A hire firm lends survey equipment to foresters, quarries and search teams. It needs a small electric fixed-wing reconnaissance drone that flies by autopilot, with its own folding launch frame. Hirers change weekly. They drop things, overtighten screws and work alone, so damage must be put right on site from a box of spares. Launch sites can be chosen. Landing sites often cannot, and the camera must come home whole.

The firm already owns the cameras, the 14.8 V chargers and the elastic launch cords. A cord is 7 m long and pulls 290 N when stretched by 5.5 m. It has one ring for the aircraft and one for the hold-back, 30 mm across and of 4 mm wire. A 10 mm ground stake takes the pull. The operator needs both hands for the radio at launch.

The maker is a short-run printing and metalworking shop. It has no laminating room, and its largest printed piece is 380 × 380 × 280 mm.

| Need | Target or limit |
|---|---|
| Yearly volume | 100 sets |
| Cost to make, without camera | €6,000 |
| Tooling, in all | €10,000 |
| Mass, aircraft and frame | 7 kg |
| Flight time | 1 h |
| Supply and motor power | 14.8 V, 550 W |
| Camera | 0.37 kg; body 96 × 54 × 36 mm; lens 48 mm across, 19 mm long, facing down; 1/4-20 thread |
| Longest piece of the aircraft, wings off | 1,200 mm |
| Landing | clearing 50 m across among 10 m trees |
| Weather | dry, up to 35 °C, wind 8 m/s |
| Launch release | hands free, 150 N at most |
| Changing a wing or fin | one hand tool, 5 minutes |

**Design reasoning**

**What the hour, the clearing and the cord ask for**

An hour on 14.8 V calls for a large pack. I take 10 Ah, 820 g, and expect an aircraft of about 4.1 kg. To make headway in 8 m/s of wind it cruises near 17 m/s. The wing has 0.40 m², so the lift coefficient there is 40 N / (177 Pa × 0.40 m²) = 0.57.

The cord sets the first load case: 290 N / 4.1 kg = 71 m/s², or 7 g forward. A 4 g pull-up sets the wing's.

**A pusher with its weight in the nose**

The motor sits in the tail and drives a 280 mm folding propeller. That puts nearly 900 mm between it and the compass. A normal tail behind the propeller would need two booms more than 280 mm apart, running in the 335 mm gap between the launch rails: two more long pieces for hirers to break. Fixed canards, 420 mm across, avoid them. The price is that the battery must lie far forward to balance near x = 449 mm, about 30 mm ahead of the estimated neutral point.

The fins hang from the wing tips. On the ramp they clear the ground by about 200 mm.

**Coming down on its back**

A belly landing loses on the clearing. At a glide ratio of 8, coming down from the height of the trees takes 80 m. A 1.5 m parachute needs no run. With a drag coefficient of 1 it sinks at √(2 × 40 / (1.225 × 1.77)) = 6 m/s.

The pack leaves through the belly, so the aircraft lands on its back with camera and fins upward. At an assumed 15 g the bridle bears 4.1 × 9.81 × 15 = 600 N. Its anchor is at x = 460 mm, close to the balance point, where the belly is thickened to 2.4 mm.

A latex band throws the pack out with about 20 N. The latch then holds roughly 10 N, and friction at its 18 mm arm asks 10 × 0.3 × 0.018 = 0.05 N m. The servo gives 0.3. A 1 F reserve capacitor lets the autopilot open the hatch after the main supply fails.

**Shells without moulds**

Glass laminate would make the lightest shells, by estimate about 1 kg lighter. It needs some 18 mould halves for fuselage, wings, elevons, fins and canards. The tooling limit leaves €556 for each, and there is nobody to laminate.

I sinter the shells in PA12 with their ribs, bosses and ducts built in. Walls are 1.1 mm in the fuselage and 0.9 mm in the wings. The printing chamber splits the fuselage at x = 320 and 665 mm and each wing at its kink. Collars locate the fuselage joints, which are bonded.

**Wings that a hirer can change**

Each wing slides onto a 16 × 14 mm carbon tube, 600 mm long. A 5 mm pin sets its incidence, and one M4 screw into a lock plate holds it. At 4 g, 55 N acts 235 mm outside the root: 12.9 N m over 166 mm³ is 78 MPa, low for a carbon tube. A touchdown at 6 m/s within 20 mm is harsher, with 900 m/s² on each wing; what tube and root then bear has to be worked out before release. A 10 × 8 mm spar carries on across the kink.

Fins hang on two M4 screws in stainless keyhole plates. Loosen the screws, push the fin forward and lift it off. The same 2.5 mm key does wings and fins.

With canards and air-speed probe bonded on, one knock would cost a spare fuselage. So each canard slides in on its rod and a peg, and a 2.2 mm screw from below goes through the peg. The screw only keeps it from sliding out, and a spare canard brings a fresh hole. The rod takes the bending: a touchdown at 6 m/s that ends within an assumed 20 mm loads a 32 g canard with 28.8 N, 64 mm outside its root. That is 1.84 N m over 10.7 mm³, or 172 MPa, where the aluminium stands 240. Two more such screws hold the probe's flange, and its hoses are reached through the camera hatch.

**Turning the surfaces and the propeller**

At 25 m/s and full throw an elevon, 338 × 53 mm, needs about 383 Pa × 0.018 m² × 0.053 m × 0.3 = 0.11 N m. Its wing servo is rated at 0.35, through equal 18 mm arms. Servo, arm and cover come out of the lower skin as one unit. The hinge is a 2 mm stainless wire that the fin keeps in.

The motor gives 0.45 N m at 9,000 rpm, or 424 W at the shaft, from 550 W. Its own two ball bearings carry the propeller. It hangs on a phenolic firewall, which keeps its heat from the nylon. Each blade pulls on its root with about 700 N, which a milled aluminium yoke takes. The blades fold when the motor brakes.

**The ramp and its release**

The rails slope at 13° and carry skids under the inner wings. Vee-shaped shoes centre the aircraft. A front cross tube at the stubs' level would block the belly, which reaches 98 mm below the chord plane, while the stubs' tops lie at 54.5 mm. So the frame is open there, with 280 mm between the end caps.

Frame tubes are stock aluminium, 25 × 1 mm and 28 × 1 mm for the posts, sawn and drilled where needed, with one pattern of aluminium elbow at all eight corners, bent soft and then hardened. Weight and cord press on the rails with about 120 N. Half of it in the middle of one rail's 544 mm span makes 8.2 N m / 435 mm³ = 19 MPa. Walls of 1.5 mm would be stiffer, but with them, and with elbows and anchor strap of steel, the frame would weigh 3.8 kg and the set 7.9 kg. A hirer who leans on a rail with 300 N makes 41 N m, or 94 MPa of the 240 that the tube stands. One of 80 kg who steps on it makes 245 MPa and may bend it. At 400 tee clips a year a mould would not pay, so clips and collars are machined from acetal.

So light a frame could tip forward as the aircraft leaves. Reckoned with the aircraft still bearing on it 400 mm up the slope, the centre of mass of both lies about (4.1 × 947 + 2.4 × 278) / 6.5 = 700 mm ahead of the rear foot tube, and the front one is at 661 mm. Two printed toes, bonded to the front foot tube, carry the footing on to 776 mm. For the tenth of a second on the rails the cord adds its own push, which late on points at the ground ahead of the toes. Whether the frame stays down then must be calculated before it is tested.

A hand lever would take a hand off the radio, so the release is a pedal. Its hook holds the cord's ring behind a 9 mm prong, 42 mm from the pivot. Treading sinks the prong through an aluminium strap, and the ring slips off. The strap is staked to the ground, so the pull stays out of the tubes. The stake pulls 26 mm below the strap's deck: 7.5 N m over the 160 mm³ left between its slots is 47 MPa. With a friction of 0.3 the pedal needs (290 × 6.5 + 0.3 × 290 × 42 + 1,500 for the springs, pressed right down) / 75 = 94 N. A safety pin blocks it until launch.

The propeller stands just ahead of the operator's foot. An arming button therefore gates the motor, which starts only beyond the frame.

**Power, air and wires**

The battery enters by a top hatch with a clear opening of 172 mm for its 160 mm, and slides forward to its stop. XT60 plugs and 12 AWG wire carry 37 A at full power and about 10 A in cruise. Servo leads end in keyed plugs at the wing roots, with enough slack to plug in by hand first.

A scoop under the nose feeds air past the controller and round the motor to four slots under the tail. I expect 5 l/s. At full power 550 − 424 = 126 W turns to heat, which it would carry off with a rise of 126 / 6 = 21 K.

**Putting it together**

Frame tubes, except the posts, are bonded into three U frames in a flat jig, then bolted and clipped together. Inserts go into the tail and centre sections first, then motor, controller and parachute into the tail, which is bonded to the centre section. The boards enter by a belly hatch. The nose, with its tray in place, is bonded on next, and the camera enters by a second belly hatch. Each of these two hatches has four screws. Taking out the parachute box bares the controller.

**Against the brief**

Neither of the two changes required below before release is in the model yet: it still has the 10 Ah pack and bonded fuselage joints.

- **Mass:** not shown yet. The thin tubes save 0.5 kg, the aluminium elbows 0.5 kg and the aluminium strap 0.4 kg, which brings the frame, toes included, from 3.8 kg to 2.4 kg. With about 4.1 kg of aircraft that makes 6.5 kg, only 7% under the limit and by estimate. It must be added up piece by piece, screwed joints included, and weighed. Whether the frame stands rough handling is to be tested.
- **Flight time:** missed by estimate, to be tested. With a glide ratio of 8 and 55% drive efficiency, cruise takes 155 W. Four fifths of 148 Wh then last 46 minutes. Before release the pack must hold at least 155 / 0.8 = 194 Wh, or 13.1 Ah, and what climb and electronics take besides, at the same mass. Lithium-ion cells may do it; whether they hold that much, give 37 A and fit the bay has to be worked out.
- **Supply and power:** met, 14.8 V and 550 W.
- **Camera:** it fits and is strapped down. In the touchdown it pulls on its straps with 0.37 × 900 = 333 N; whether they and the cover bring it home whole is still to be calculated. Whether the window's 38 mm aperture leaves the corners of the picture clear is to be tested.
- **Longest piece:** met, 1,052 mm from nose to spinner and about 1,110 mm with the blades folded back.
- **Folding:** posts and rails unclip, and the frame swings about four bolts. Its folded bulk is to be tested.
- **Cord:** to be tested. It stores 290 × 5.5 / 2 = 800 J, and 16.4 m/s takes 550 J. That speed is only 1.17 times the estimated stall. The rings fit both hooks, and the stake has a 12 mm hole.
- **Landing:** to be tested. From 30 m the wind carries it 40 m, so the hatch must open upwind.
- **Weather:** 17 m/s leaves 9 m/s of headway; cooling at 35 °C is to be tested. The aircraft is not sealed against rain.
- **Release:** hands free; 94 N by estimate, to be tested.
- **Wing or fin change:** one key, met; the time is to be tested. The battery hatch is slower, with two M3 screws and two toggles.
- **Repair on site:** missed in part. Wings, fins, canards and air-speed probe come off with screws, but the fuselage sections are bonded, so damage there needs a spare fuselage. Before release both fuselage joints must be screwed instead; their strength in the 7 g launch, at the parachute's 15 g and in the touchdown at 6 m/s, and their added mass, have to be worked out. A bent rail needs a whole spare rail frame, 756 × 393 mm with its collars, which bolts and clips on; the firm must say whether its box takes one. Overtightening can strip the probe's holes or an insert in the fuselage, and a repair for that is still to be found.
- **Volume:** not shown; the shop's hours for 100 sets need reckoning.
- **Piece size:** met; the inner wing takes 375 mm of the 380, the outer one 370 × 339 mm.
- **Tooling:** not costed; no moulds are needed, but jigs and the elbows' bending tool must be priced.
- **Cost:** not costed. Mould-free shells, one type for all three servos, stock tube and a single elbow pattern serve it, but only a priced parts list can show €6,000.

design.py (build123d, millimetres) builds the pieces and their assembly, and ends with product, the parts list, where each made piece names the folder of its shop programs. Its other words: bodies: what moves as one, the first standing still; joins: how the copies of a body hold; joints: a tree, each at 0 in the pose drawn; stops: copies that meet at the end of a range; loops: pins that close a linkage; followers: pushed along until they touch; springs: their two ends; cables: drawn only; order: each copy with the way it comes from, and how far; show: about six seconds of the product at work; yearly: how many are made in a year; spec: the ratings, loads, sizes and flows of such a product; drives: what moves each axis; balances: it walks, flies, swims or balances. Part 1 of 4:

FILE: design.py
"""Canard survey drone with a pusher propeller, on its folding launch frame."""

import functools
import math
from bisect import bisect
from itertools import accumulate

from build123d import *


def sin(angle):
    return math.sin(math.radians(angle))


def cos(angle):
    return math.cos(math.radians(angle))


def tan(angle):
    return math.tan(math.radians(angle))


X, Y, Z = Vector(1, 0, 0), Vector(0, 1, 0), Vector(0, 0, 1)
SIDES = (1, -1)  # left, right
ON = (Align.CENTER, Align.CENTER, Align.MIN)
UNDER = (Align.CENTER, Align.CENTER, Align.MAX)
FAR = 150  # a cut that runs right out of a piece
GLUE_GAP, SLIDE_GAP, SEAM = 0.2, 0.3, 0.3
PLY = 3  # trays
SUNK_D = 6.8  # countersink for ISO 10642 M3
BOSS_D, INSERT_DEPTH = 8, 8  # bosses for heat-set inserts
PILOT = {2.9: 2.3, 3.5: 2.8, 4.2: 3.3}  # holes for tapping screws

# ---- Aircraft: x forward from the spinner's base, y to the left, z up from the wing's chord plane
RAMP = 13
AIR = Location((116, 0, 403.5), (0, -RAMP, 0))
WALL, SKIN = 1.1, 0.9
# With its canards the neutral point is near x = 419. Battery and camera lie forward to balance it near x = 449, a margin of 9% of the chord.

# Fuselage rows: x, half width, top, widest line, keel, and how pointed crown and bilge are (0.5 is an ellipse)
SHAFT_Z, KEEL = -16, -98
HULL = [(0, 27, 11, SHAFT_Z, -43, 0.5, 0.5), (25, 35, 15, -15, -55, 0.65, 0.55), (72, 50, 22, -12, -76, 0.95, 0.55),
        (124, 68, 26, -8, -96, 1.25, 0.42), (150, 72, 27, -5, KEEL, 1.35, 0.35), (230, 76, 28, 5, KEEL, 1.5, 0.32),
        (340, 75, 33, 13, KEEL, 1.3, 0.32), (440, 72, 37, 13, KEEL, 0.95, 0.32), (500, 69, 34, 6, KEEL, 0.7, 0.34),
        (560, 66, 29, -5, -95, 0.48, 0.37), (640, 63, 28, -8, -89, 0.42, 0.4), (700, 60, 36, -8, -83, 0.5, 0.42),
        (770, 56, 46, -6, -70, 0.55, 0.45), (825, 48, 50, -5, -48, 0.58, 0.5), (878, 40, 47, -4, -40, 0.55, 0.5),
        (920, 34, 33, -4, -37, 0.5, 0.5), (950, 32, 27, -5, -36, 0.5, 0.5)]
NOSE_X = 982
TAIL_JOINT, NOSE_JOINT = 320, 665  # three sections that fit the printer
FRAME, COLLAR_LENGTH, COLLAR_WALL = 1.6, 6, 2.6
COWL_X, COWL_SEAM, COWL_RING = 23.5, (0.6, 0.4), (4, 2)  # width and depth of the seam round the motor, and of the ring behind it
PASSAGE = {TAIL_JOINT: (-35, 96, 102, 30), NOSE_JOINT: (-21, 84, 86, 12)}  # z, width, height, radius

# Wing
ROOT, KINK, TIP = 150, 312, 675
APEX, SWEEP = 572, 22
KINK_TRAIL, INNER_TRAIL_SWEEP, OUTER_TRAIL_SWEEP = 171, 12, 10
WING_FOIL = ((0.17, 0.165, 0.06), (0.082, 0.08, 0.07))  # nose, middle and tail weights above and below
BLEND = [(15, 0.55, -11), (42, 0.32, -9), (69, 0.15, -6), (96, 0.05, -3), (123, 0.01, -1), (ROOT, 0, 0)]  # y, swell, droop
SOLID_TRAIL = 16
RIB, END_RIB = 1, 2
INNER_RIBS, OUTER_RIBS = (180, 245), (450, 520, 590)
CABLE_SHARE = 0.56  # the servo leads' way through the ribs
INNER_HOLES, OUTER_HOLES, ROOT_HOLES = (0.11, CABLE_SHARE, 0.7), (0.11, 0.42, CABLE_SHARE), (0.33, 0.8)  # shares of the chord
JOINER_X, JOINER_Z, JOINER_D, JOINER_WALL, JOINER_LENGTH = 345, 5, 16, 1, 600
SLEEVE_R = JOINER_D / 2 + 1.3
SPAR_X, SPAR_Z, SPAR_SWEEP, SPAR_D, SPAR_WALL, SPAR_LENGTH = 425, 3, 19, 10, 1, 500
PEG_X, PEG_D, PEG_LENGTH = 268, 5, 8
PIN_X, PIN_Z, PIN_D, PIN_LENGTH, PIN_OUT = 470, 4, 5, 50, 30  # the incidence pin enters 8 before the lock does
LOCK_FUNNEL = 1.5
LOCK_X, LOCK_WIDTH, LOCK_LENGTH, LOCK_THICK, LOCK_SCREW_Y, LOCK_SEAT = 250, 14, 44, 4, 138, -4
PLUG_X, PLUG_Z, PLUG, PLUG_ROOM = 300, 3, (10, 5, 14), 2  # servo plug on a slack lead, pushed in by hand before the wing goes home
SKID_FROM, SKID_TO, SKID_WIDTH, SKID_Z = 300, 475, 5, -12.5
SHOE_LENGTH, SHOE_FLAT, SHOE_WIDTH, SHOE_FLANK = 30, 9, 21, 30  # a vee at each end of a skid straddles the rail
HEEL_X, HEEL_WIDTH = 141, 14

# Elevon and its linkage: x forward from the hinge, y outward along it from the pushrod
ELEVON_TO, ELEVON_CHORD, ELEVON_GAP, ELEVON_R, ELEVON_THROW = 652, 53, 1, 5, 20
HINGE_Z, HINGE_WIRE, COVE_R, COVE_LIP = 0.7, 2, 5.6, 3.6
WIRE_FROM, WIRE_LENGTH, WIRE_GRIP = -96, 375, 6
HINGE_BORE, HINGE_LEAD = 2.05, 0.8  # the bearings at both ends of an elevon are reamed, and set its play
LUG_Y, LUG_WIDTH, LUG_R = 80, 5, 3
ELEVON_KNUCKLES, KNUCKLE_LENGTH, KNUCKLE_FUNNEL = (-86, -32, 21, 142, 197, 252), 8, 3.2  # and one each side of the lug
ROD_Y, CRANK_R = 400, 18
SERVO_X, SERVO_Z = 72, 2
SERVO_CASE, SERVO_OFFSET = (30, 10, 35), -7  # 10 mm wing servo
SERVO_LUGS, SERVO_LUG = [(12, -10), (-26, -10), (-7, -39)], 2
SPLINE_D, ARM_FROM, ARM_TO = 6, 2, 4.5
BALL_D, BALL_STAND, LINK_LENGTH, ROD_LENGTH = 4.8, 3, 15, 56
SERVO_Y = -BALL_STAND - ARM_TO
BAY_AT, BAY, BAY_SEAT = (79, -22), (56, 66, 5), -5
BAY_SCREWS, BAY_SCREW_SEAT = [(x, y) for x in (56, 102) for y in (-50, 6)], -6.3
HORN_THICK, HORN_FROM, HORN_TO, HORN_TOP = 2, -20, -7, 2

# Fins and canards
FIN_DEPTH, FIN_FOOT_LEAD, FIN_FOOT_TRAIL, FIN_FOOT_R = 210, 116, 40, 30
FIN_FOIL = (0.075, 0.07, 0.06)
FIN_SCREWS, FIN_SCREW_Z, FIN_SEAT = (190, 264), 1.5, 5
KEYHOLE, KEYHOLE_SHIFT, FITTING, FITTING_THICK = 8, 7, (20, 11), 1
CANARD_ROOT, CANARD_TIP, CANARD_APEX, CANARD_SWEEP, CANARD_TRAIL = 60, 210, 910, 28.5, 745
CANARD_FOIL, CANARD_LIFT = ((0.11, 0.11, 0.08), (0.06, 0.06, 0.05)), (2, -5)
CANARD_BLEND = [(30, 4), (40, 2.5), (50, 1.4), (CANARD_ROOT, 1)]  # y, and how much thicker the root is there
CANARD_ROD_X, CANARD_ROD_Y, CANARD_ROD_Z, CANARD_ROD_D, CANARD_ROD_LENGTH = 812, 36, 0, 5, 75  # one each side of the battery
CANARD_PEG_X, CANARD_PEG_Z, CANARD_SCREW_Y, CANARD_SEAT = 850, 2, 56, -2.2  # a screw from below goes through the peg

# Hatches: middle x, length, width, corner radius, seat z
BATTERY_HATCH = (567, 178, 94, 14, 14)
CHUTE_HATCH = (220, 140, 92, 6, -79)
AVIONICS_HATCH = (391, 122, 84, 10, -81)
CAMERA_HATCH = (545, 122, 76, 10, -76)
LEDGE, LEDGE_THICK = 3, 2
TOGGLE_X, TOGGLE_Y, TOGGLE, TOGGLE_THICK, TOGGLE_SPRING = 471, 33, (28, 7), 1.5, 0.5
HATCH_SCREW_X, HATCH_SCREW_Y, HATCH_SCREW_SEAT = 600, 38, 20.5
KNOB_X, KNOB_D, KNOB_NECK, KNOB_HEIGHT = 581, 8, 5, 7  # the battery hatch is lifted by it
COVER_SCREWS, COVER_GRIP = [(x, y) for x in (-56, 56) for y in (-20, 20)], 9
DOOR_X, DOOR_Z, DOOR_PIN, DOOR_PIN_LENGTH, KNUCKLE_R, DOOR_SWING = 150, -100, 2, 50, 2.8, 192.5  # the airstream lays it back on the belly
DOOR_KNUCKLE, TAIL_KNUCKLE = (6, 15), (15.3, 25)  # from and to, in y
DOOR_SPRING_WIRE, DOOR_SPRING_R, DOOR_SPRING_TURNS, DOOR_SPRING_PITCH, DOOR_SPRING_LEG, DOOR_SPRING_FREE = 0.7, 4.4, 10, 0.8, 14, 200
DOOR_PAD_Z = DOOR_Z + DOOR_SPRING_R - DOOR_SPRING_WIRE / 2
LATCH_X, LATCH_Z, LATCH_WALL_X, LATCH_TURN, CATCH_X = 302, -74, 293, 80, 274
LATCH_PLAY = 0.3
CHUTE_X, CHUTE_Z, CHUTE, CHUTE_R, CHUTE_DROP = 213, -90, (114, 79, 65), 12, 100
LINER, LINER_R, LINER_DRAFT = (119.4, 85.4), 6, 1  # the parachute bay at its mouth
BAND_WIDTH, BAND_THICK, BAND_Z, BAND_BAR, BAND_SLOT = 25, 0.5, -62, 8, 1.5  # ejector band, and the bars that it is tied to
LINER_TOP = CHUTE_Z + CHUTE[2] + BAND_THICK + SKIN
BRIDLE_X, BRIDLE_Y, BRIDLE_EYE, BRIDLE_BLOCK, BRIDLE_NOTCH_Y = 460, 8, 5, (12, 30, 10), 16
FLOOR_TOP, FLOOR_THICK = -62, 3  # bridle frame and keel
DOUBLERS = [(468, 72, 2.4), (608, 44, 3.6)]  # x, length and wall of the belly at the bridle's anchor and behind the tow hook

CAMERA, CAMERA_Y, CAMERA_Z, LENS_D, LENS_LENGTH, TRIPOD_Z = (96, 54, 36), 2, -68, 48, 19, -50
WINDOW_D, WINDOW_THICK, WINDOW_Z, CRADLE, CRADLE_LENGTH = 44, 2, -90, 3, 50
BRIDGES, BRIDGE_LENGTH, BRIDGE_DECK = [CAMERA_HATCH[0] + x for x in (-37, 37)], 20, 2
ESC_TRAY, ESC_TRAY_AT, ESC_POSTS = (116, 64), (CHUTE_X, -5), [(x, y) for x in (-50, 50) for y in (-26, 26)]
ESC, MR60 = (68, 32, 14), (21, 9, 14)
ESC_Z = ESC_TRAY_AT[1] - ESC[2] / 2
LINER_POSTS, WELL_D, WELL_FLOOR = ESC_POSTS[1:3], 7, 2  # these two screws hold the parachute bay too
AVIONICS_TRAY, AVIONICS_TRAY_AT, AVIONICS_POSTS = (100, 69), (391, -28), [(x, y) for x in (-25, 25) for y in (-30, 30)]
BOARD, BOARD_THICK, BOARD_HOLES, BOARD_STAND, BOARD_SHIFT = 50, 1.6, 30.5, 5, 25.5  # 30.5 flight stack pattern
BOARD_R, BOARD_HOLE = 3, 3.2
XT60, XT60_X, XT60_PINS, XT60_GRIP = (15.6, 8.2, 18), 26.4, 11, 14
INLET_Z, INLET_FLANGE, INLET_SCREWS, BRACKET = -2, (34, 12, 2.5), 25, (38, 3, 14)  # the battery's socket, under the rear edge of its hatch
RESERVE = (26, 20, 9)
EDGE, PORT_HEIGHT, XT60_PITCH = BOARD / 2 - 1, 2, 7.2
AUTOPILOT_PORTS = {"left servo": (-EDGE, 15), "controller": (-EDGE, 5), "latch": (-EDGE, -5), "right servo": (-EDGE, -15),
                   "camera": (-13, EDGE), "airspeed": (-3.6, EDGE), "nose": (12, EDGE), "panel": (-12, -EDGE), "reserve": (-1.25, -EDGE), "power": (12, -EDGE)}
POWER_PORTS = {"plus": (-19, 6), "minus": (-19, -6), "autopilot": (-12, -EDGE)}
BATTERY, BATTERY_FRONT, BATTERY_PLAY, BATTERY_PAD = (160, 65, 36), 876, 2, (3, 40, 16)  # the pad is squeezed from 4 to 3
BATTERY_SWELL, ROOF_PAD = 4.5, (130, 40, 6)  # the pad is squeezed from 8 to 6
PULL_FROM, PULL_R, PULL_THICK = 618, 8, 0.5  # the strap by which the battery is drawn out
BATTERY_REAR = BATTERY_FRONT - BATTERY[0]
NOSE_TRAY_FROM, NOSE_TRAY_TO, NOSE_TRAY_Z, NOSE_TONGUE, NOSE_SCREW_X = 626, 934, -24, 48, 648
NOSE_SHOULDER = 846
NOSE_DECK = NOSE_TRAY_Z + PLY
NOSE_FRAMES, STOP_FRAME, CHANNEL = (740, CANARD_ROD_X), 2.4, (24, 8)
ROOF_X, ROOF_Z = (NOSE_FRAMES[0] + BATTERY_FRONT) / 2, NOSE_DECK + BATTERY[2] + ROOF_PAD[2]
GUIDE_FROM, GUIDE_Z, GUIDE_FLARE = 674, -9, 8
STOP_SCREW_X, STOP_WIDTH, STOP_THICK, STOP_HEIGHT = 636, 30, 3, 18
STRAP_WIDTH, STRAP_THICK = 16, 1
RADIO, RADIO_AT, RECEIVER, RECEIVER_AT = (48, 26, 10), (690, -19), (36, 20, 7), (645, 19)
GNSS_D, GNSS_HEIGHT, GNSS_X, AIRSPEED, AIRSPEED_AT = 50, 15, 906, (22, 18, 9), (516, 44)
PITOT_X, PITOT_Y, PITOT_OUT, PITOT_D, PITOT_LENGTH, PITOT_STATIC = 570, 65.5, 25, 4, 110, 32  # on the left side, clear of nose and canard
PITOT_FLANGE, PITOT_KEY, PITOT_BARB, HOSE_D, HOSE_PITCH, PITOT_SCREW = (18, 1.5), (8, 8, 6.5), (2, 5), 3, 4, 6.5
# The cord's pull, 16 degrees below the rails, passes from the hook within 25 mm of the balance point.
TOW_X, TOW_Z, TOW_THICK, TOW_ROOT, KEEL_WIDTH = 640, -89, 4, (28, 20), 9
TOW_THROAT, TOW_LIP, TOW_DEPTH = 11, 7, 19  # the jaw rises 18 degrees to its mouth, 5 more than the ramp falls
# Cooling air: rammed in under the nose, past the controller, drawn close round the motor by the baffle, and out under the tail; 5 l/s at 16 m/s
SCOOP, SCOOP_TOP, SCOOP_R = [(738, 48, -91), (715, 48, -90), (675, 40, -80)], -60, 8  # x, width, floor
BAFFLE_X, BAFFLE_GAP, LEAD_WAY = 40, 4, (16, 24)
OUTLET_X, OUTLET, OUTLET_PITCH, OUTLETS = 25, (22, 7), 9.5, 4
STRINGER_Z, STRINGER = -42, [(TAIL_JOINT, 64), (BRIDLE_X, 60), (NOSE_JOINT, 50)]  # x and y of its inner edge
SHELF_Z = STRINGER_Z + FRAME / 2
PITOT_Z = SHELF_Z + AIRSPEED[2] / 2

# Oval fittings on the right of the nose: x, length, height, thread, pitch
BUTTON, SOCKET = (688, 34, 19, 10, 0.75), (724, 27, 15, 8, 1)
BUTTON_LENGTH, SOCKET_LENGTH = 16, 14
PANEL_Z, PANEL_Y, PANEL_THICK, BEZEL_THICK, BEZEL_DISH = -24, -56.5, 2, 3, 1.8

# Propeller drive
MOTOR_D, MOTOR_BASE, MOTOR_LENGTH, SHAFT_D, SHAFT_FLAT, SHAFT_OUT = 35, 10, 42, 5, 2, 21
MOTOR_HOLES = [(9.5, 0), (-9.5, 0), (0, 12.5), (0, -12.5)]  # 19 x 25 motor cross
FIREWALL_D, FIREWALL_THICK, FIREWALL_X, FIREWALL_BOLT_R = 52, 3, 4.5, 22  # laminate, which keeps the motor's heat from the nylon
MOTOR_VENT_R, MOTOR_VENT_D, SHAFT_COLLAR_D, SHAFT_COLLAR = 10, 6, 8, 1.5
SPINNER_D, SPINNER_LENGTH, SPINNER_GAP, SPINNER_HOLLOW, SPINNER_SCREW = 54, 69, 1, 52, 56
PLATE_D, PLATE_THICK, HUB_D, HUB_LENGTH, HUB_BORE, HUB_DEPTH, HUB_SCREW = 50, 2, 20, 9.5, 5.01, 17, 5.8
SEAT_D, SEAT_TO, STUD_D, STUD_FROM, STUD_TO, STEM_D, STEM_TO = 10, 19, 8, 21, 34, 6, 60
DOWEL_R, DOWEL_D, DOWEL_LENGTH, DOWEL_SEAT, DOWEL_DEPTH, DOWEL_HOLE = 7.5, 2.5, 8, 2.48, 5, 2.55
FORK_FROM, FORK_WIDTH, FORK_R = 16, 8.1, 2.1
YOKE_THICK, YOKE_WIDTH, YOKE_FLOOR, YOKE_REACH, BLADE_PIN_R = 10.5, 16, 1.5, 28, 23
BLADE_ROOT, BLADE_ROOT_R, BLADE_HOLE, BLADE_FOLD, BLADE_CLOCK = 8, 4.5, 3.1, 70, 18  # 8 mm blade root; it folds until it lies on the spinner
BUSH_D, BLADE_PLAY = 4, 0.1  # the screw clamps the bush between the yoke's ears, and the blade swings free on it
BLADE = [(33, 7, 6, 10), (46, 15, 6, 32), (65, 24, 4, 25), (90, 25, 3, 18), (115, 20, 2.2, 14), (133, 13, 1.5, 12), (140, 6, 1, 11)]  # radius, chord, thickness, twist
BLADE_PIN_Z = HUB_LENGTH + YOKE_FLOOR + BLADE_ROOT_R

# ---- Launch frame: rail stations are in the aircraft's x
TUBE_D, TUBE_WALL, POST_D = 25, 1, 28
TUBE_R = TUBE_D / 2
ELBOW_R, ELBOW_LEG = 38, 54
SPIGOT_LENGTH, SPIGOT_IN, SPIGOT_SHOULDER = 46, 15, 1
TUBE_FROM = ELBOW_LEG + SPIGOT_SHOULDER
RAIL_Y, LEG_Y, DIAGONAL_Y, POST_Y, STUB_Y = 180, 210, 245, 125, 143
RAIL_Z = SKID_Z - TUBE_R
RAIL_REAR, RAIL_FRONT, PIVOT_X, STUB_X, STUB_DROP, FOOT_X, LEG_OVER = -94, 646, 89, 606, 42, 661, 16
LAUNCH = 800
TEE_BORE = 7  # takes the head of a locating rivet
TUBE_NUT_D, TUBE_NUT_LENGTH, TUBE_NUT_HEAD_D, TUBE_NUT_HEAD = 7, 12, 8, 0.5  # M5 rivet nuts with a reduced head
TEE_D, TEE_NECK, TEE_PLUG, CLIP_LIP, CLIP_BARB, TEE_BARB = 33, 24, 22, 8, 0.8, 0.5
COLLAR_D, COLLAR_BORE, COLLAR_WIDTH, COLLAR_TOP, COLLAR_FLAT, COLLAR_HOLE = 33, 25.2, 28, 28, 16, 5.3
COLLAR_GROOVE, COLLAR_GROOVE_R = 14, 5.5  # passes the rivet nut's head
FINGER, FINGER_THICK, FINGER_REACH = (52, 12), 2, 12
CLIP_X, CLIP_WIDTH, CLIP_BASE, REST_WIDTH = 633, 26, 20, 22
SADDLE_SCREW, SADDLE_WIDTH, WASHER_D, WASHER_THICK, RIVET_FLANGE = 27, 20, 20, 2, 1
STUD_AT = 225
TOE_Y, TOE_REACH, TOE_WIDTH = 100, 115, 20  # without toes the light frame could tip as the aircraft leaves
SPIKE_Y, SPIKE_DIP, SPIKE_D, SPIKE_LENGTH, SPIKE_POINT, SPIKE_SHANK, SPIKE_THREAD = -146, 4, 9, 100, 20, 35, 13

# Pedal and anchor strap
ANCHOR_WIDTH, ANCHOR_THICK, ANCHOR_BEND_R, ANCHOR_CRANK, ANCHOR_CORNER, ANCHOR_SLOT_R = 80, 4, 16, 36, 6, 2  # hard aluminium cracks in a tighter bend
ANCHOR_FRONT, ANCHOR_KNEE, ANCHOR_REAR, STAKE_X, STAKE_D, ANCHOR_SCREW_Y = 16, -140, -232, -208, 12, 31
ANCHOR_Z = TUBE_D + TUBE_NUT_HEAD
DECK = ANCHOR_Z + ANCHOR_THICK
PEDAL_PIN_X, PEDAL_PIN_Z, PEDAL_PIN_D, PEDAL_WIDTH, PEDAL_WALL, PEDAL_THROW = -117, 38, 5, 60, 3, 15
PEDAL_REAR, PEDAL_FRONT, PEDAL_TOP, PEDAL_SKIRT = -128, -17, (48, 67, 75), 36
PEDAL_RIBS, PEDAL_RIB_PITCH, PEDAL_RIB_FROM, PEDAL_ROUND = 6, 7, -60, 3.5
TREAD_FROM, TREAD_THICK = -65, 1.5
BASE_FROM, BASE_TO, BASE_WIDTH, BASE_THICK, BASE_SCREW_X, BASE_SCREW_Y = -123, -80, 52, 4, -107, 15
HOOK_THICK, HOOK_X, HOOK_PRONG, HOOK_LOW = 4, -75, 9, 19
HOOK_HEEL, HOOK_TOE, HOOK_TOP, HOOK_GRIP_X, HOOK_GRIP = -93, -63, 55, -89, 22
RING_ROOM, RING_WAY, KEEPER_THICK, KEEPER_DEPTH = 5, (38, 10), 5.5, 5  # for the cord's ring, 30 across and of 4 mm wire
STOP_PIN_D, STOP_PIN_LENGTH = 3, 16  # bears under the strap, and takes springs and cord off the pedal
STOP_PIN_AT = (HOOK_X + 6, ANCHOR_Z - STOP_PIN_D / 2)
SAFETY_D, SAFETY_LENGTH, SAFETY_POINT, SAFETY_EYE_R, SAFETY_EYE_SIDE = 2.5, 70, 0.5, 6, 6  # the pin that locks the pedal lies on the strap, through base and hook
SAFETY_AT, SAFETY_WAY, SAFETY_HOLE, SAFETY_PULL = (-87, DECK + SAFETY_D / 2), 3, 3.5, 70
SPRING_X, SPRING_Y, SPRING_D, SPRING_WIRE, SPRING_COILS, SPRING_FITTED, SPRING_FREE = -92, 15, 12, 1.2, 5, 20, 24


def air(x, y, z):
    """A point of the aircraft, over the ground."""
    return (AIR * Pos(x, y, z)).position


def place(origin, z_dir=Z, x_dir=None, side=1):
    """A location; with side -1, its mirror image on the right."""
    origin, z_dir, x_dir = (None if v is None else Vector(v.X, side * v.Y, v.Z) for v in (Vector(origin), z_dir, x_dir))
    return Location(Plane(origin=origin, x_dir=x_dir, z_dir=z_dir))


def lead(y):
    return APEX - y * tan(SWEEP)


def trail(y):
    return KINK_TRAIL - abs(y - KINK) * tan(OUTER_TRAIL_SWEEP if y > KINK else INNER_TRAIL_SWEEP)


def station(y):
    """A plane across the span, drawn in x and z; its normal points to the right."""
    return Plane.XZ.offset(-y)


HINGE_WAY = Vector(-sin(OUTER_TRAIL_SWEEP), cos(OUTER_TRAIL_SWEEP))
HINGE = Plane((trail(ROD_Y) + ELEVON_CHORD, ROD_Y, 0), HINGE_WAY.cross(Z), Z)
SPAR_WAY = Vector(-sin(SPAR_SWEEP), cos(SPAR_SWEEP))
SPAR_START = Vector(SPAR_X, ROOT + 4, SPAR_Z)

REAR_FOOT, FRONT_FOOT = Vector(0, 0, TUBE_R), Vector(FOOT_X, 0, TUBE_R)
REAR_TOP, PIVOT, STUB = air(RAIL_REAR, 0, RAIL_Z), air(PIVOT_X, 0, RAIL_Z), air(STUB_X, 0, RAIL_Z - STUB_DROP)
RAIL_WAY, RAIL_UP = Vector(cos(RAMP), 0, sin(RAMP)), Vector(-sin(RAMP), 0, cos(RAMP))
LEG_WAY, DIAGONAL_WAY, POST_WAY = ((b - a).normalized() for a, b in ((FRONT_FOOT, PIVOT), (REAR_FOOT, STUB), (REAR_FOOT, REAR_TOP)))
CROSSING = Axis(FRONT_FOOT, LEG_WAY).intersect(Axis(REAR_FOOT, DIAGONAL_WAY))
COLLAR_X = HEEL_X - COLLAR_WIDTH / 2


# ---------------------------------------------------------------- Outer shapes

def eased(rows, count):
    """Rows at even steps, on curves through the given ones that never overshoot."""
    steps = [math.hypot(b[0] - a[0], 2 * max(abs(v - u) for u, v in zip(a[1:5], b[1:5]))) for a, b in zip(rows, rows[1:])]
    rates = [[(v - u) / h for u, v in zip(a, b)] for a, b, h in zip(rows, rows[1:], steps)]
    slopes = [rates[0], *([2 * p * q / (p + q) if p * q > 0 else 0 for p, q in zip(a, b)] for a, b in zip(rates, rates[1:])), rates[-1]]
    run, out = [0, *accumulate(steps)], []
    for i in range(count):
        s = i * run[-1] / (count - 1)
        k = min(bisect(run, s), len(steps)) - 1
        h, t = steps[k], (s - run[k]) / steps[k]
        out.append([(1 + 2 * t) * (1 - t) ** 2 * a + t * (1 - t) ** 2 * h * p + t * t * (3 - 2 * t) * b + t * t * (t - 1) * h * q
                    for a, b, p, q in zip(rows[k], rows[k + 1], slopes[k], slopes[k + 1])])
    return out


@functools.cache
def hull_rows(wall=0):
    """The fuselage's rows with their domed nose; with a wall, those of the room inside."""
    x, half, top, mid, keel, crown, bilge = HULL[-1]
    dome = [(x + (NOSE_X - x) * sin(a), half * cos(a), mid + (top - mid) * cos(a), mid, mid + (keel - mid) * cos(a), crown, bilge)
            for a in (15, 30, 45, 60, 72, 83)]
    rows = eased(HULL + dome, 60)
    if not wall:
        return rows
    room = []
    for before, (x, half, top, mid, keel, crown, bilge), after in zip([rows[0], *rows], rows[:-1], rows[1:]):
        side, above, below = (wall * math.hypot(1, (after[i] - before[i]) / (after[0] - before[0])) for i in (1, 2, 4))
        chine = min(max(2 * crown - 1, 0), 1)
        room.append((x, half - side * (1 + chine / 4), top - above, mid - wall * chine, keel + below, crown, bilge))
    return room


def hull_top(x):
    rows = hull_rows()
    k = bisect([row[0] for row in rows], x)
    (x0, _, z0, *_), (x1, _, z1, *_) = rows[k - 1], rows[k]
    return z0 + (z1 - z0) * (x - x0) / (x1 - x0)


def hull_section(x, half, top, mid, keel, crown, bilge):
    edges = []
    for high, power in ((top - mid, crown), (keel - mid, bilge)):
        fine = [Vector(x, half * cos(a), mid + high * sin(a) ** (2 * power) * (a < 180)) for a in range(181)]
        run = [0, *accumulate((b - a).length for a, b in zip(fine, fine[1:]))]

        def along(share):
            i = min(bisect(run, share * run[-1]), 180) - 1
            return fine[i] + (fine[i + 1] - fine[i]) * ((share * run[-1] - run[i]) / (run[i + 1] - run[i]))

        ends = [(along(1 / 128) - along(0)) * 8, (along(1) - along(127 / 128)) * 8]
        edges.append(Edge.make_spline([along(k / 16) for k in range(17)], ends, parameters=list(range(17)), scale=False))
    return Wire(edges)


@functools.cache
def hull(wall=0):
    return Solid.make_loft([hull_section(*row) for row in hull_rows(wall)])


def foil_height(weights, share):
    """An aerofoil's height over its chord line, in chords, at a share of the chord."""
    nose, middle, tail = weights
    return math.sqrt(abs(share)) * (1 - share) * (nose * (1 - share) ** 2 + 2 * middle * share * (1 - share) + tail * share ** 2)


def foil_side(front, back, y, weights, side, outer, swell=0, lift=(0, 0)):
    """The upper or lower curve of a section: the inside of the skin, or its outside. Swell draws it up toward the spine."""
    chord = front - SKIN - back

    def point(t):
        share = t * t
        x, z = front - SKIN - chord * share, math.copysign(chord, side * t) * foil_height(weights, share)
        z += lift[0] + (lift[1] - lift[0]) * share ** (3 if swell else 1)
        if swell and side > 0:
            z += swell * (hull_top(x) - z) * (1 - (1 - share) ** 10) * (1 - share ** 6)
        return Vector(x, y, z)

    ways = [(point(k / 14 + 1e-4) - point(k / 14 - 1e-4)).normalized() for k in range(1, 14)]
    normals = [X, *(Vector(way.Z, 0, -way.X) * side for way in ways), Z * side]
    return Edge.make_spline([point(k / 14) + normal * (SKIN * outer) for k, normal in enumerate(normals)], parameters=list(range(15)))


def foil(front, back, y, shape, outer, **more):
    upper, lower = (foil_side(front, back, y, weights, side, outer, **more) for weights, side in zip(shape, (1, -1)))
    return Wire([upper, lower, Edge.make_line(upper @ 1, lower @ 1)] if outer else [upper, lower])


def wing_foil(y, outer=True, **more):
    return foil(lead(y), trail(y), y, WING_FOIL, outer, **more)


def canard_foil(y, outer=True, thicker=1):
    shape = [[thicker * weight for weight in weights] for weights in CANARD_FOIL]
    return foil(CANARD_APEX - y * tan(CANARD_SWEEP), CANARD_TRAIL, y, shape, outer, lift=CANARD_LIFT)


def wing_planform(start, end):
    """Where a wing is hollow: between its end ribs, ahead of the solid trailing edge."""
    with BuildPart() as planform:
        with BuildSketch():
            Polygon((trail(start) + SOLID_TRAIL, start), (APEX, start), (APEX, end), (trail(end) + SOLID_TRAIL, end), align=None)
        extrude(amount=FAR, both=True)
    return planform.part


@functools.cache
def panel(start, end, outer=True):
    body = Solid.make_loft([wing_foil(start, outer), wing_foil(end, outer)], ruled=True)
    return body if outer else body & wing_planform(start + END_RIB, end - END_RIB)


def mid_wing(y, share):
    """The point halfway between the skins at a share of the chord, and the depth there."""
    chord = lead(y) - trail(y)
    above, below = (chord * foil_height(weights, share) for weights in WING_FOIL)
    return Vector(lead(y) - chord * share, y, (above - below) / 2), above + below


def rib_holes(y, shares):
    """Lightening and cable holes in a rib."""
    with BuildSketch(station(y)) as holes:
        for middle, depth in (mid_wing(y, share) for share in shares):
            with Locations((middle.X, middle.Z)):
                SlotOverall(0.9 * depth, round(0.6 * depth))
    return holes.sketch


@functools.cache
def toggle_seat(side):
    """The flat on the spine on which a hatch toggle turns."""
    point, normal = max(hull().find_intersection_points(Axis((TOGGLE_X, TOGGLE_Y, 0), Z)), key=lambda hit: hit[0].Z)
    return place(point + normal * 0.5, normal, X - normal * normal.X, side)


@functools.cache
def centre_body(outer=True):
    """Fuselage and wing roots as one shape: the outside, or the room in it."""
    stub = Solid.make_loft([wing_foil(y, outer, swell=swell, lift=(0, droop)) for y, swell, droop in BLEND])
    if not outer:
        stub &= wing_planform(BLEND[0][0] + END_RIB, ROOT - END_RIB)
    return hull(0 if outer else WALL).fuse(stub, stub.mirror(Plane.XZ))


@functools.cache
def stretch(start, end, outer=True):
    return centre_body(outer) & Solid.make_box(end - start, 4 * FAR, 2 * FAR, Plane((start, -2 * FAR, -FAR)))


def skin_ring(x, width, depth):
    """A slice across the fuselage, from outside to a depth."""
    with BuildPart() as band:
        with Locations((x, 0, 0)):
            Box(width, FAR, FAR)
        add(hull(depth), mode=Mode.SUBTRACT)
    return band.part


def passage(joint, x, inset=0):
    """The opening in the frames at a joint of the fuselage."""
    z, width, height, radius = PASSAGE[joint]
    with BuildSketch(Plane.YZ.offset(x)) as opening:
        with Locations((0, z)):
            RectangleRounded(width - 2 * inset, height - 2 * inset, radius - inset)
    return opening.sketch


def hatch_prism(hatch, inset=0, inward=0):
    """A hatch's outline, from its seat (or further in) out through the skin."""
    x, length, width, radius, seat = hatch
    out = math.copysign(1, seat)
    with BuildPart() as prism:
        with BuildSketch(Plane.XY.offset(seat - out * inward)):
            with Locations((x, 0)):
                RectangleRounded(length - 2 * inset, width - 2 * inset, radius - inset)
        extrude(amount=out * 50)
    return prism.part


def cover_screws(hatch):
    return [(hatch[0] + x, y) for x, y in COVER_SCREWS]


def posts(tray_at, spots, height=0):
    return [(tray_at[0] + x, y, tray_at[1] + height) for x, y in spots]


def polar(radius, count=4, start=45):
    return [(radius * cos(start + k * 360 / count), radius * sin(start + k * 360 / count)) for k in range(count)]


TAIL_END = Plane((FIREWALL_X, 0, SHAFT_Z), Y, X)
LATCH_SERVO = place((LATCH_X, 0, LATCH_Z), -Z, Y)
INLET = place((BATTERY_HATCH[0] - BATTERY_HATCH[1] / 2 + LEDGE, 0, INLET_Z), X, Y)
INLET_SEATS = [INLET * Pos(side * INLET_SCREWS / 2, 0) for side in SIDES]
PITOT = place((PITOT_X, PITOT_Y, PITOT_Z), Y, X)


def servo_lugs(servo, toward):
    """The three lug faces of a servo that look one way."""
    return [place((servo * Pos(x, 0, z)).position + toward * SERVO_LUG / 2, toward) for x, z in SERVO_LUGS]


def knuckles(spans, lean):
    """Hinge knuckles of the parachute hatch, each with a web up to its skin."""
    with BuildPart() as eyes:
        for side in SIDES:
            with BuildSketch(station(side * sum(spans) / 2)):
                with Locations((DOOR_X, DOOR_Z)):
                    Circle(KNUCKLE_R)
                    with Locations((lean * 3.4, 3.2)):
                        Rectangle(6, 6.4)
            extrude(amount=(spans[1] - spans[0]) / 2, both=True)
    return eyes.part


def knuckle_cuts(spans):
    """Room for the other half's knuckles and for the spring, and the pin's bore."""
    with BuildPart() as cuts:
        with Locations(place((DOOR_X, 0, DOOR_Z), Y, X)):
            Cylinder(DOOR_PIN / 2 + 0.1, DOOR_PIN_LENGTH + 20)
            Cylinder(DOOR_SPRING_R + 1.2, 2 * DOOR_KNUCKLE[0] - 2)
            with Locations(*[(0, 0, side * sum(spans) / 2) for side in SIDES]):
                Cylinder(KNUCKLE_R + SLIDE_GAP, spans[1] - spans[0] + 2 * SLIDE_GAP)
        with Locations((DOOR_X, 0, DOOR_PAD_Z)):
            Box(2 * DOOR_SPRING_LEG + 4, 2 * DOOR_KNUCKLE[0] - 2, 4, align=ON)
    return cuts.part


# ---------------------------------------------------------------- Fuselage

def make_tail_section():
    with BuildPart() as room:
        add(stretch(FIREWALL_X + INSERT_DEPTH, TAIL_JOINT - FRAME, False))
        add(hatch_prism(CHUTE_HATCH, -WALL, LEDGE_THICK), mode=Mode.SUBTRACT)
        with Locations((LATCH_WALL_X, 0, LATCH_Z + 46)):  # latch bulkhead
            Box(FRAME, 2 * FAR, FAR, align=UNDER, mode=Mode.SUBTRACT)
        with Locations(*servo_lugs(LATCH_SERVO, -X)):
            Cylinder(2.8, LATCH_X - LATCH_WALL_X - SERVO_LUG / 2, align=ON, mode=Mode.SUBTRACT)
        with Locations(*posts(ESC_TRAY_AT, ESC_POSTS, PLY)):
            Cylinder(BOSS_D / 2, FAR, align=ON, mode=Mode.SUBTRACT)
        with Locations((BAFFLE_X, 0, 0)):
            Box(WALL, FAR, FAR, mode=Mode.SUBTRACT)
        add(skin_ring(COWL_X, *COWL_RING), mode=Mode.SUBTRACT)
        with Locations((DOOR_X - 9, 0, DOOR_PAD_Z + 2)):  # pad for spring and knuckles
            Box(18, 2 * TAIL_KNUCKLE[1] + 2, 20, align=UNDER, mode=Mode.SUBTRACT)
        for side in SIDES:
            with Locations((LOCK_X, side * ROOT, 0)):
                Box(LOCK_WIDTH + 4, LOCK_LENGTH + 4, FAR, mode=Mode.SUBTRACT)
            with Locations((PLUG_X, side * ROOT, PLUG_Z)):
                Box(PLUG[0] + 3, 2 * (PLUG[2] + END_RIB), PLUG[1] + 3, mode=Mode.SUBTRACT)
    with BuildPart() as tail:
        add(stretch(-1, TAIL_JOINT))
        add(room.part, mode=Mode.SUBTRACT)
        add(skin_ring(COWL_X, *COWL_SEAM), mode=Mode.SUBTRACT)
        with Locations(TAIL_END):  # firewall seat and motor opening
            Cylinder(FIREWALL_D / 2 + 0.1, 2 * FIREWALL_X, align=UNDER, mode=Mode.SUBTRACT)
            Cylinder(MOTOR_D / 2 + 0.5, 3 * INSERT_DEPTH, mode=Mode.SUBTRACT)
            with Locations((0, -MOTOR_D / 2)):  # way for the motor's leads
                Box(16, 19, 3 * INSERT_DEPTH, mode=Mode.SUBTRACT)
            with Locations(*polar(FIREWALL_BOLT_R)):
                Cylinder(2, INSERT_DEPTH - 1.5, align=ON, mode=Mode.SUBTRACT)
        with BuildSketch(Plane((BAFFLE_X, 0, SHAFT_Z), Y, X)):  # the air's way round the motor, and that of the leads
            Circle(MOTOR_D / 2 + BAFFLE_GAP)
            with Locations((0, -MOTOR_D / 2)):
                RectangleRounded(*LEAD_WAY, 2)
        extrude(amount=WALL, both=True, mode=Mode.SUBTRACT)
        extrude(passage(TAIL_JOINT, TAIL_JOINT), amount=-2 * FRAME, mode=Mode.SUBTRACT)
        add(hatch_prism(CHUTE_HATCH), mode=Mode.SUBTRACT)
        add(hatch_prism(CHUTE_HATCH, LEDGE, 2 * LEDGE_THICK), mode=Mode.SUBTRACT)
        add(knuckles(TAIL_KNUCKLE, -1))
        add(knuckle_cuts(DOOR_KNUCKLE), mode=Mode.SUBTRACT)
        with Locations((LATCH_WALL_X - 3, 0, LATCH_Z - 3.5)):  # slot for the latch
            Box(12, 48, 5, mode=Mode.SUBTRACT)
        with Locations(*servo_lugs(LATCH_SERVO, -X)):
            Cylinder(0.85, 7, align=ON, mode=Mode.SUBTRACT)
        with Locations(*posts(ESC_TRAY_AT, ESC_POSTS, PLY)):
            Cylinder(2, INSERT_DEPTH, align=ON, mode=Mode.SUBTRACT)
        with BuildSketch(Plane.XY.offset(SHAFT_Z - MOTOR_D / 2)):  # cooling air outlets
            with Locations((OUTLET_X, 0)), GridLocations(0, OUTLET_PITCH, 1, OUTLETS):
                SlotOverall(*OUTLET)
        extrude(amount=-50, mode=Mode.SUBTRACT)
        for side in SIDES:
            with Locations((LOCK_X, side * ROOT, 0)):
                Box(LOCK_WIDTH + SLIDE_GAP, LOCK_LENGTH + 1, LOCK_THICK + SLIDE_GAP, align=ON, mode=Mode.SUBTRACT)
            with BuildSketch(Plane(place((LOCK_X, ROOT, (LOCK_THICK + SLIDE_GAP) / 2), -Y, X, side))):  # lead-in
                Rectangle(LOCK_WIDTH + 2 * LOCK_FUNNEL, LOCK_THICK + 2 * LOCK_FUNNEL)
            extrude(amount=2 * LOCK_FUNNEL, taper=30, mode=Mode.SUBTRACT)
            with Locations(place((LOCK_X, LOCK_SCREW_Y, LOCK_SEAT), -Z, side=side)):
                Cylinder(2.2, 11.5, align=UNDER, mode=Mode.SUBTRACT)
                Cylinder(4.2, 10, align=ON, mode=Mode.SUBTRACT)
            with Locations((PLUG_X, side * ROOT, PLUG_Z)):  # the socket's seat, and the lead's way through its shoulder
                Box(PLUG[0] + GLUE_GAP, 2 * PLUG[2], PLUG[1] + GLUE_GAP, mode=Mode.SUBTRACT)
                Box(PLUG[0] - 2, 2 * (PLUG[2] + END_RIB + 1), PLUG[1] - 2, mode=Mode.SUBTRACT)
            extrude(rib_holes(ROOT, ROOT_HOLES[1:]).moved(Pos(0, (side - 1) * ROOT)), amount=2 * END_RIB, both=True, mode=Mode.SUBTRACT)
    return tail.part


def inlet_bracket():
    """Hangs from the battery hatch's ledge. The socket's leads go in by the open slot."""
    width, thick, gusset = BRACKET
    x, low = INLET.position.X, INLET_Z - INLET_FLANGE[1] / 2
    with BuildPart() as bracket:
        with Locations((x - thick / 2, 0, low)):
            Box(thick, width, BATTERY_HATCH[4] - LEDGE_THICK / 2 - low, align=ON)
        with BuildSketch(*[station(side * (width - FRAME) / 2) for side in SIDES]):
            Polygon((x - thick, low), (x - thick, 40), (x - thick - gusset, 40), align=None)
        extrude(amount=FRAME / 2, both=True)
        with Locations(*INLET_SEATS):
            Cylinder(3.5, 9, align=UNDER)
        with Locations((x, 0, INLET_Z + (XT60[1] + SLIDE_GAP) / 2)):
            Box(2 * XT60[2], XT60[0] + SLIDE_GAP, 20, align=UNDER, mode=Mode.SUBTRACT)
    return bracket.part


def doubler(x, length, wall):
    """A band of thicker skin under the stringers, which leads a load past the corners of the belly hatches."""
    with BuildPart() as band:
        with Locations((x, 0, STRINGER_Z)):
            Box(length, FAR, FAR, align=UNDER)
        add(hull(wall), mode=Mode.SUBTRACT)
    return band.part

def make_centre_section():
    hatches = (BATTERY_HATCH, AVIONICS_HATCH, CAMERA_HATCH)
    with BuildPart() as room:
        add(stretch(TAIL_JOINT + FRAME, NOSE_JOINT - FRAME, False))
        for band in DOUBLERS:
            add(doubler(*band), mode=Mode.SUBTRACT)
        for hatch in hatches:
            add(hatch_prism(hatch, -WALL, LEDGE_THICK), mode=Mode.SUBTRACT)
        with Locations(place((JOINER_X, 0, JOINER_Z), Y)):
            Cylinder(SLEEVE_R, 2 * ROOT, mode=Mode.SUBTRACT)
        with Locations(*[place((PIN_X, ROOT, PIN_Z), -Y, side=side) for side in SIDES]):
            Cylinder(PIN_D / 2 + 2, PIN_OUT + 2, align=ON, mode=Mode.SUBTRACT)
        add(inlet_bracket(), mode=Mode.SUBTRACT)
        with Locations((AIRSPEED_AT[0], AIRSPEED_AT[1] - AIRSPEED[1] / 2, STRINGER_Z)):  # shelf for the airspeed sensor
            Box(AIRSPEED[0] + 4, FAR, FRAME, align=(Align.CENTER, Align.MIN, Align.CENTER), mode=Mode.SUBTRACT)
        with Locations(*posts(AVIONICS_TRAY_AT, AVIONICS_POSTS, PLY)):
            Cylinder(BOSS_D / 2, FAR, align=ON, mode=Mode.SUBTRACT)
        with Locations((BRIDLE_X, 0, KEEL + BRIDLE_BLOCK[2])):  # the bridle's anchor, and the frame that spreads its load
            Box(BRIDLE_BLOCK[0] + 1, BRIDLE_BLOCK[1], FAR, align=UNDER, mode=Mode.SUBTRACT)
        with Locations((BRIDLE_X + (BRIDLE_BLOCK[0] + FLOOR_THICK) / 2, 0, FLOOR_TOP)):
            Box(FLOOR_THICK, 2 * FAR, FAR, align=UNDER, mode=Mode.SUBTRACT)
        for side in SIDES:  # stringers where a hand grips
            with BuildSketch(Plane.XY.offset(STRINGER_Z)):
                Polygon(*[(x, side * y) for x, y in (*STRINGER, (NOSE_JOINT, ROOT), (TAIL_JOINT, ROOT))], align=None)
            extrude(amount=FRAME / 2, both=True, mode=Mode.SUBTRACT)
        with BuildSketch(Plane.XZ):  # keel for the tow hook, from the camera's ledge to the nose frame
            ledge = CAMERA_HATCH[0] + CAMERA_HATCH[1] / 2
            Polygon((ledge, -FAR), (NOSE_JOINT, -FAR), (NOSE_JOINT, FLOOR_TOP - 3), (ledge + 16, FLOOR_TOP - 3), (ledge, CAMERA_HATCH[4]), align=None)
        extrude(amount=KEEL_WIDTH / 2, both=True, mode=Mode.SUBTRACT)
        with Locations(*map(toggle_seat, SIDES)):
            Cylinder(BOSS_D / 2, 2 * INSERT_DEPTH + 3, mode=Mode.SUBTRACT)
            Cylinder(TOGGLE[0] / 2 + 2, 4, mode=Mode.SUBTRACT)
    with BuildPart() as centre:
        add(stretch(TAIL_JOINT, NOSE_JOINT))
        add(room.part, mode=Mode.SUBTRACT)
        add(toggle_pads())
        with Locations(PITOT):  # boss for the probe, keyed so that it points ahead
            Cylinder(PITOT_FLANGE[0] / 2 + 1, PITOT_KEY[2], align=UNDER)
            Box(PITOT_KEY[0] + GLUE_GAP, PITOT_KEY[1] + GLUE_GAP, 2 * PITOT_KEY[2] + 1, mode=Mode.SUBTRACT)
            with Locations(*[(0, side * PITOT_SCREW) for side in SIDES]):
                Cylinder(0.85, 6, align=UNDER, mode=Mode.SUBTRACT)
        with Locations(*INLET_SEATS):
            Cylinder(PILOT[2.9] / 2, 12, align=UNDER, mode=Mode.SUBTRACT)
        with Locations(*map(toggle_seat, SIDES)):  # room for the toggles to turn
            Cylinder(TOGGLE[0] / 2 + 0.5, 5, align=ON, mode=Mode.SUBTRACT)
        with BuildSketch(Plane.XY.offset(NOSE_TRAY_Z)):  # post for the nose tray and the battery stop
            with Locations(((STOP_SCREW_X + NOSE_SCREW_X) / 2, 0)):
                SlotCenterToCenter(NOSE_SCREW_X - STOP_SCREW_X, KEEL_WIDTH)
        extrude(amount=FLOOR_TOP - 4 - NOSE_TRAY_Z)
        for joint, way in ((TAIL_JOINT, -1), (NOSE_JOINT, 1)):  # collars that locate the next section
            extrude(passage(joint, joint, GLUE_GAP / 2), amount=way * COLLAR_LENGTH)
            extrude(passage(joint, joint, COLLAR_WALL), amount=COLLAR_LENGTH, both=True, mode=Mode.SUBTRACT)
        for hatch in hatches:
            add(hatch_prism(hatch), mode=Mode.SUBTRACT)
            add(hatch_prism(hatch, LEDGE, 2 * LEDGE_THICK), mode=Mode.SUBTRACT)
        with Locations((BATTERY_HATCH[0] + BATTERY_HATCH[1] / 2 - 2, 0, NOSE_DECK)):  # the battery's way under the hatch's front ledge
            Box(10, BATTERY[1] + 2 * BATTERY_PLAY, BATTERY[2] + BATTERY_SWELL, align=ON, mode=Mode.SUBTRACT)
        for side in SIDES:  # lugs for the hatch screws
            with Locations((HATCH_SCREW_X, side * (HATCH_SCREW_Y + 3), BATTERY_HATCH[4])):
                Box(BOSS_D + 2, BOSS_D + 6, 6, align=UNDER)
                with Locations((0, -side * 3)):
                    Cylinder(2, 6, align=UNDER, mode=Mode.SUBTRACT)
        with Locations(*[(x, y, hatch[4]) for hatch in hatches[1:] for x, y in cover_screws(hatch)]):
            Box(BOSS_D + 2, BOSS_D + 2, 6, align=ON)
            Cylinder(2, 6, align=ON, mode=Mode.SUBTRACT)
        with Locations(place((JOINER_X, 0, JOINER_Z), Y)):
            Cylinder((JOINER_D + SLIDE_GAP) / 2, 2 * ROOT + 2, mode=Mode.SUBTRACT)
        for side in SIDES:
            with Locations(place((PIN_X, ROOT, PIN_Z), Y, side=side)):
                Cylinder((PIN_D + SLIDE_GAP) / 2, 2 * PIN_OUT + 6, mode=Mode.SUBTRACT)
            for x, d in ((JOINER_X, JOINER_D), (PIN_X, PIN_D)):  # lead-ins
                with Locations(place((x, ROOT, JOINER_Z if x == JOINER_X else PIN_Z), Y, side=side)):
                    Cone(d / 2, d / 2 + 0.8, 0.8, align=UNDER, mode=Mode.SUBTRACT)
            extrude(rib_holes(ROOT, ROOT_HOLES[:1]).moved(Pos(0, (side - 1) * ROOT)), amount=2 * END_RIB, both=True, mode=Mode.SUBTRACT)
        with Locations(*[(BRIDLE_X, side * BRIDLE_Y, KEEL + BRIDLE_BLOCK[2]) for side in SIDES]):
            Cylinder(BRIDLE_EYE / 2, 20, align=UNDER, mode=Mode.SUBTRACT)
            Cone(BRIDLE_EYE / 2, BRIDLE_EYE / 2 + 1.5, 1.5, align=UNDER, mode=Mode.SUBTRACT)
            with Locations((0, 0, -BRIDLE_BLOCK[2] - 1)):
                Cone(BRIDLE_EYE / 2 + 3, BRIDLE_EYE / 2 - 1, 4, align=ON, mode=Mode.SUBTRACT)
        with Locations((TOW_X, 0, TOW_Z + TOW_ROOT[1])):
            Box(TOW_ROOT[0] + GLUE_GAP, TOW_THICK + GLUE_GAP, 2 * TOW_ROOT[1], align=UNDER, mode=Mode.SUBTRACT)
        with Locations(*posts(AVIONICS_TRAY_AT, AVIONICS_POSTS, PLY)):
            Cylinder(2, INSERT_DEPTH, align=ON, mode=Mode.SUBTRACT)
        with Locations(Pos(NOSE_SCREW_X, 0, NOSE_TRAY_Z), *map(toggle_seat, SIDES)):
            Cylinder(2, INSERT_DEPTH, align=UNDER, mode=Mode.SUBTRACT)
        with Locations((STOP_SCREW_X, 0, NOSE_TRAY_Z)):
            Cylinder(2.5, INSERT_DEPTH, align=UNDER, mode=Mode.SUBTRACT)
    return centre.part


def toggle_pads():
    with BuildPart() as pads:
        with BuildSketch(*[Plane(toggle_seat(side)) for side in SIDES]):
            SlotOverall(*TOGGLE)
        extrude(amount=-2.5)
    return pads.part


def panel_seat(fitting, out=0):
    return place((fitting[0], PANEL_Y - out, PANEL_Z), -Y, X)


def battery_tunnel():
    """Frames, roof and flared guides that hold tray and battery; the front frame is the battery's stop."""
    half = BATTERY[1] / 2 + BATTERY_PLAY
    with BuildPart() as tunnel:
        with Locations(*[(x, 0, 0) for x in NOSE_FRAMES]):
            Box(FRAME, FAR, 2 * FAR)
        with Locations((BATTERY_FRONT + STOP_FRAME / 2, 0, 0)):
            Box(STOP_FRAME, FAR, FAR)
        with Locations(((GUIDE_FROM + BATTERY_FRONT) / 2, 0, GUIDE_Z)):
            Box(BATTERY_FRONT - GUIDE_FROM, FAR, WALL)
        with Locations((ROOF_X, 0, ROOF_Z)):  # the roof, on which the battery lies in a landing, and its rib
            Box(BATTERY_FRONT - NOSE_FRAMES[0], ROOF_PAD[1] + 2, FRAME, align=ON)
            Box(BATTERY_FRONT - NOSE_FRAMES[0], FRAME, FAR, align=ON)
        with Locations(place((CANARD_ROD_X, 0, CANARD_ROD_Z), Y)):
            Cylinder(CANARD_ROD_D / 2 + 2, FAR)
        with BuildSketch(Plane.XY.offset(NOSE_TRAY_Z)):
            way = [(GUIDE_FROM, half + GUIDE_FLARE), (NOSE_FRAMES[0] - 5, half), (BATTERY_FRONT, half)]
            Polygon(*[(x, -y) for x, y in way], *reversed(way), align=None)
        extrude(amount=ROOF_Z - NOSE_TRAY_Z, mode=Mode.SUBTRACT)
        with Locations((BATTERY_FRONT, 0, NOSE_TRAY_Z)):  # ways for the tray's tongue and the satellite receiver, and for the lead under the tray
            Box(10, 2 * half, PLY + GNSS_HEIGHT + 4, align=ON, mode=Mode.SUBTRACT)
            Box(3 * FAR, *CHANNEL, align=UNDER, mode=Mode.SUBTRACT)
    return tunnel.part


def scoop(inset=0):
    with BuildPart() as duct:
        for x, width, floor in SCOOP:
            with BuildSketch(Plane.YZ.offset(x)):
                with Locations((0, (SCOOP_TOP + floor) / 2)):
                    RectangleRounded(width - 2 * inset, SCOOP_TOP - floor - 2 * inset, SCOOP_R - inset)
        loft()
    return duct.part


def make_nose_section():
    with BuildPart() as room:
        add(stretch(NOSE_JOINT + FRAME, NOSE_X, False))
        add(battery_tunnel(), mode=Mode.SUBTRACT)
        for fitting in (BUTTON, SOCKET):
            with BuildSketch(Plane(panel_seat(fitting, -PANEL_THICK))):
                SlotOverall(fitting[1] + 3, fitting[2] + 3)
            extrude(amount=12, mode=Mode.SUBTRACT)
    root = Solid.make_loft([canard_foil(y, thicker=thicker) for y, thicker in CANARD_BLEND])
    with BuildPart() as nose:
        add(stretch(NOSE_JOINT, NOSE_X + 1))
        add([root, root.mirror(Plane.XZ)])
        add(scoop())
        add(room.part, mode=Mode.SUBTRACT)
        add(scoop(WALL), mode=Mode.SUBTRACT)
        extrude(passage(NOSE_JOINT, NOSE_JOINT), amount=2 * FRAME, mode=Mode.SUBTRACT)
        with Locations(*[place((CANARD_ROD_X, CANARD_ROD_Y, CANARD_ROD_Z), Y, side=side) for side in SIDES]):
            Cylinder((CANARD_ROD_D + GLUE_GAP) / 2, CANARD_ROD_LENGTH, align=ON, mode=Mode.SUBTRACT)
        with Locations(*[place((CANARD_PEG_X, CANARD_ROOT, CANARD_PEG_Z), Y, side=side) for side in SIDES]):
            Cylinder((PEG_D + GLUE_GAP) / 2, 2 * PEG_LENGTH + 1, mode=Mode.SUBTRACT)
        with Locations(*[place((CANARD_PEG_X, CANARD_SCREW_Y, CANARD_SEAT), -Z, side=side) for side in SIDES]):  # canard screws
            Cylinder(1.2, 3, align=UNDER, mode=Mode.SUBTRACT)
            Cylinder(2.4, 10, align=ON, mode=Mode.SUBTRACT)
        for fitting in (BUTTON, SOCKET):
            with BuildSketch(Plane(panel_seat(fitting))):
                SlotOverall(fitting[1] + GLUE_GAP, fitting[2] + GLUE_GAP)
            extrude(amount=12, mode=Mode.SUBTRACT)
            with Locations(panel_seat(fitting)):
                Cylinder((fitting[3] + SLIDE_GAP) / 2, 3 * PANEL_THICK, mode=Mode.SUBTRACT)
    return nose.part


def lid(hatch, start, end):
    """A hatch cut from the skin, with a rim that stands on the ledge."""
    with BuildPart() as cover:
        add(stretch(start, end))
        add(hatch_prism(hatch, SEAM), mode=Mode.INTERSECT)
        add(stretch(start, end, False) & hatch_prism(hatch, SEAM + FRAME, 1), mode=Mode.SUBTRACT)
    return cover.part


def lid_bosses(spots, hatch):
    """Screw bosses from a hatch's seat out to its skin."""
    with BuildPart() as bosses:
        with Locations(*[(x, y, hatch[4]) for x, y in spots]):
            Cylinder(BOSS_D / 2 + 0.5, 40, align=ON if hatch[4] > 0 else UNDER)
        add(hull(WALL / 2), mode=Mode.INTERSECT)
    return bosses.part


def knob_head():
    with BuildPart() as head:
        Cylinder(KNOB_D / 2, KNOB_HEIGHT / 2, align=UNDER)
        fillet(head.edges().filter_by(GeomType.CIRCLE), 1.2)
    return head.part


def make_battery_hatch():
    screws = [(HATCH_SCREW_X, side * HATCH_SCREW_Y) for side in SIDES]
    with BuildPart() as hatch:
        add(lid(BATTERY_HATCH, TAIL_JOINT, NOSE_JOINT))
        add(toggle_pads() & hatch_prism(BATTERY_HATCH, SEAM))
        add(lid_bosses(screws, BATTERY_HATCH))
        with Locations((KNOB_X, 0, hull_top(KNOB_X) + KNOB_HEIGHT)):
            Cylinder(KNOB_NECK / 2, KNOB_HEIGHT + 2 * WALL, align=UNDER)
            add(knob_head())
        with Locations(*[(x, y, HATCH_SCREW_SEAT) for x, y in screws]):
            Cylinder(3.2, 20, align=ON, mode=Mode.SUBTRACT)
            Cylinder(1.7, 20, align=UNDER, mode=Mode.SUBTRACT)
    return hatch.part


def make_toggle():
    with BuildPart() as toggle:
        with BuildSketch():
            SlotOverall(*TOGGLE)
            Circle(1.6, mode=Mode.SUBTRACT)
        extrude(amount=TOGGLE_THICK)
    return toggle.part


def belly_cover(hatch):
    with BuildPart() as cover:
        add(lid(hatch, TAIL_JOINT, NOSE_JOINT))
        add(lid_bosses(cover_screws(hatch), hatch))
        with Locations(*[(x, y, hatch[4] - COVER_GRIP) for x, y in cover_screws(hatch)]):
            Cylinder(3.2, 20, align=UNDER, mode=Mode.SUBTRACT)
            Cylinder(1.7, 20, align=ON, mode=Mode.SUBTRACT)
    return cover.part


def make_avionics_cover():
    return belly_cover(AVIONICS_HATCH)


def make_camera_cover():
    x, wall_y = CAMERA_HATCH[0], CAMERA_Y - CAMERA[1] / 2
    piers = [bridge + way * (BRIDGE_LENGTH - WALL) / 2 for bridge in BRIDGES for way in (1, -1)]
    with BuildPart() as foot:
        with Locations((x, 0, WINDOW_Z + WINDOW_THICK)):
            Cylinder(WINDOW_D / 2 + 4, 20, align=UNDER)
        with Locations((x, wall_y - CRADLE / 2, CAMERA_Z)):
            Box(CRADLE_LENGTH, CRADLE, 40, align=UNDER)
        with Locations(*[(pier, CAMERA_Y, CAMERA_Z) for pier in piers]):
            Box(WALL, CAMERA[1], 40, align=UNDER)
        with Locations(*[(pier, 0, CAMERA_HATCH[4]) for pier in piers]):  # webs that lead the straps' pull to the rim
            Box(WALL, CAMERA_HATCH[2] - FRAME, 40, align=UNDER)
        add(hull(WALL / 2), mode=Mode.INTERSECT)
    with BuildPart() as cover:
        add(belly_cover(CAMERA_HATCH))
        add(foot.part)
        with BuildSketch(station(wall_y)):  # the screw only places the camera
            Polygon((x - CRADLE_LENGTH / 2, CAMERA_Z), (x + CRADLE_LENGTH / 2, CAMERA_Z), (x + 12, TRIPOD_Z + 10), (x - 12, TRIPOD_Z + 10), align=None)
            with Locations((x, TRIPOD_Z)):
                Circle(3.4, mode=Mode.SUBTRACT)
        extrude(amount=CRADLE)
        with Locations(*[(bridge, CAMERA_Y, CAMERA_Z) for bridge in BRIDGES]):  # bridges that it is strapped to
            Box(BRIDGE_LENGTH, CAMERA[1], BRIDGE_DECK, align=UNDER)
        with Locations((x, 0, WINDOW_Z)):
            Cylinder((WINDOW_D + 0.6) / 2, WINDOW_THICK + 1, align=ON, mode=Mode.SUBTRACT)
            Cylinder(WINDOW_D / 2 - 3, 20, align=UNDER, mode=Mode.SUBTRACT)
    return cover.part
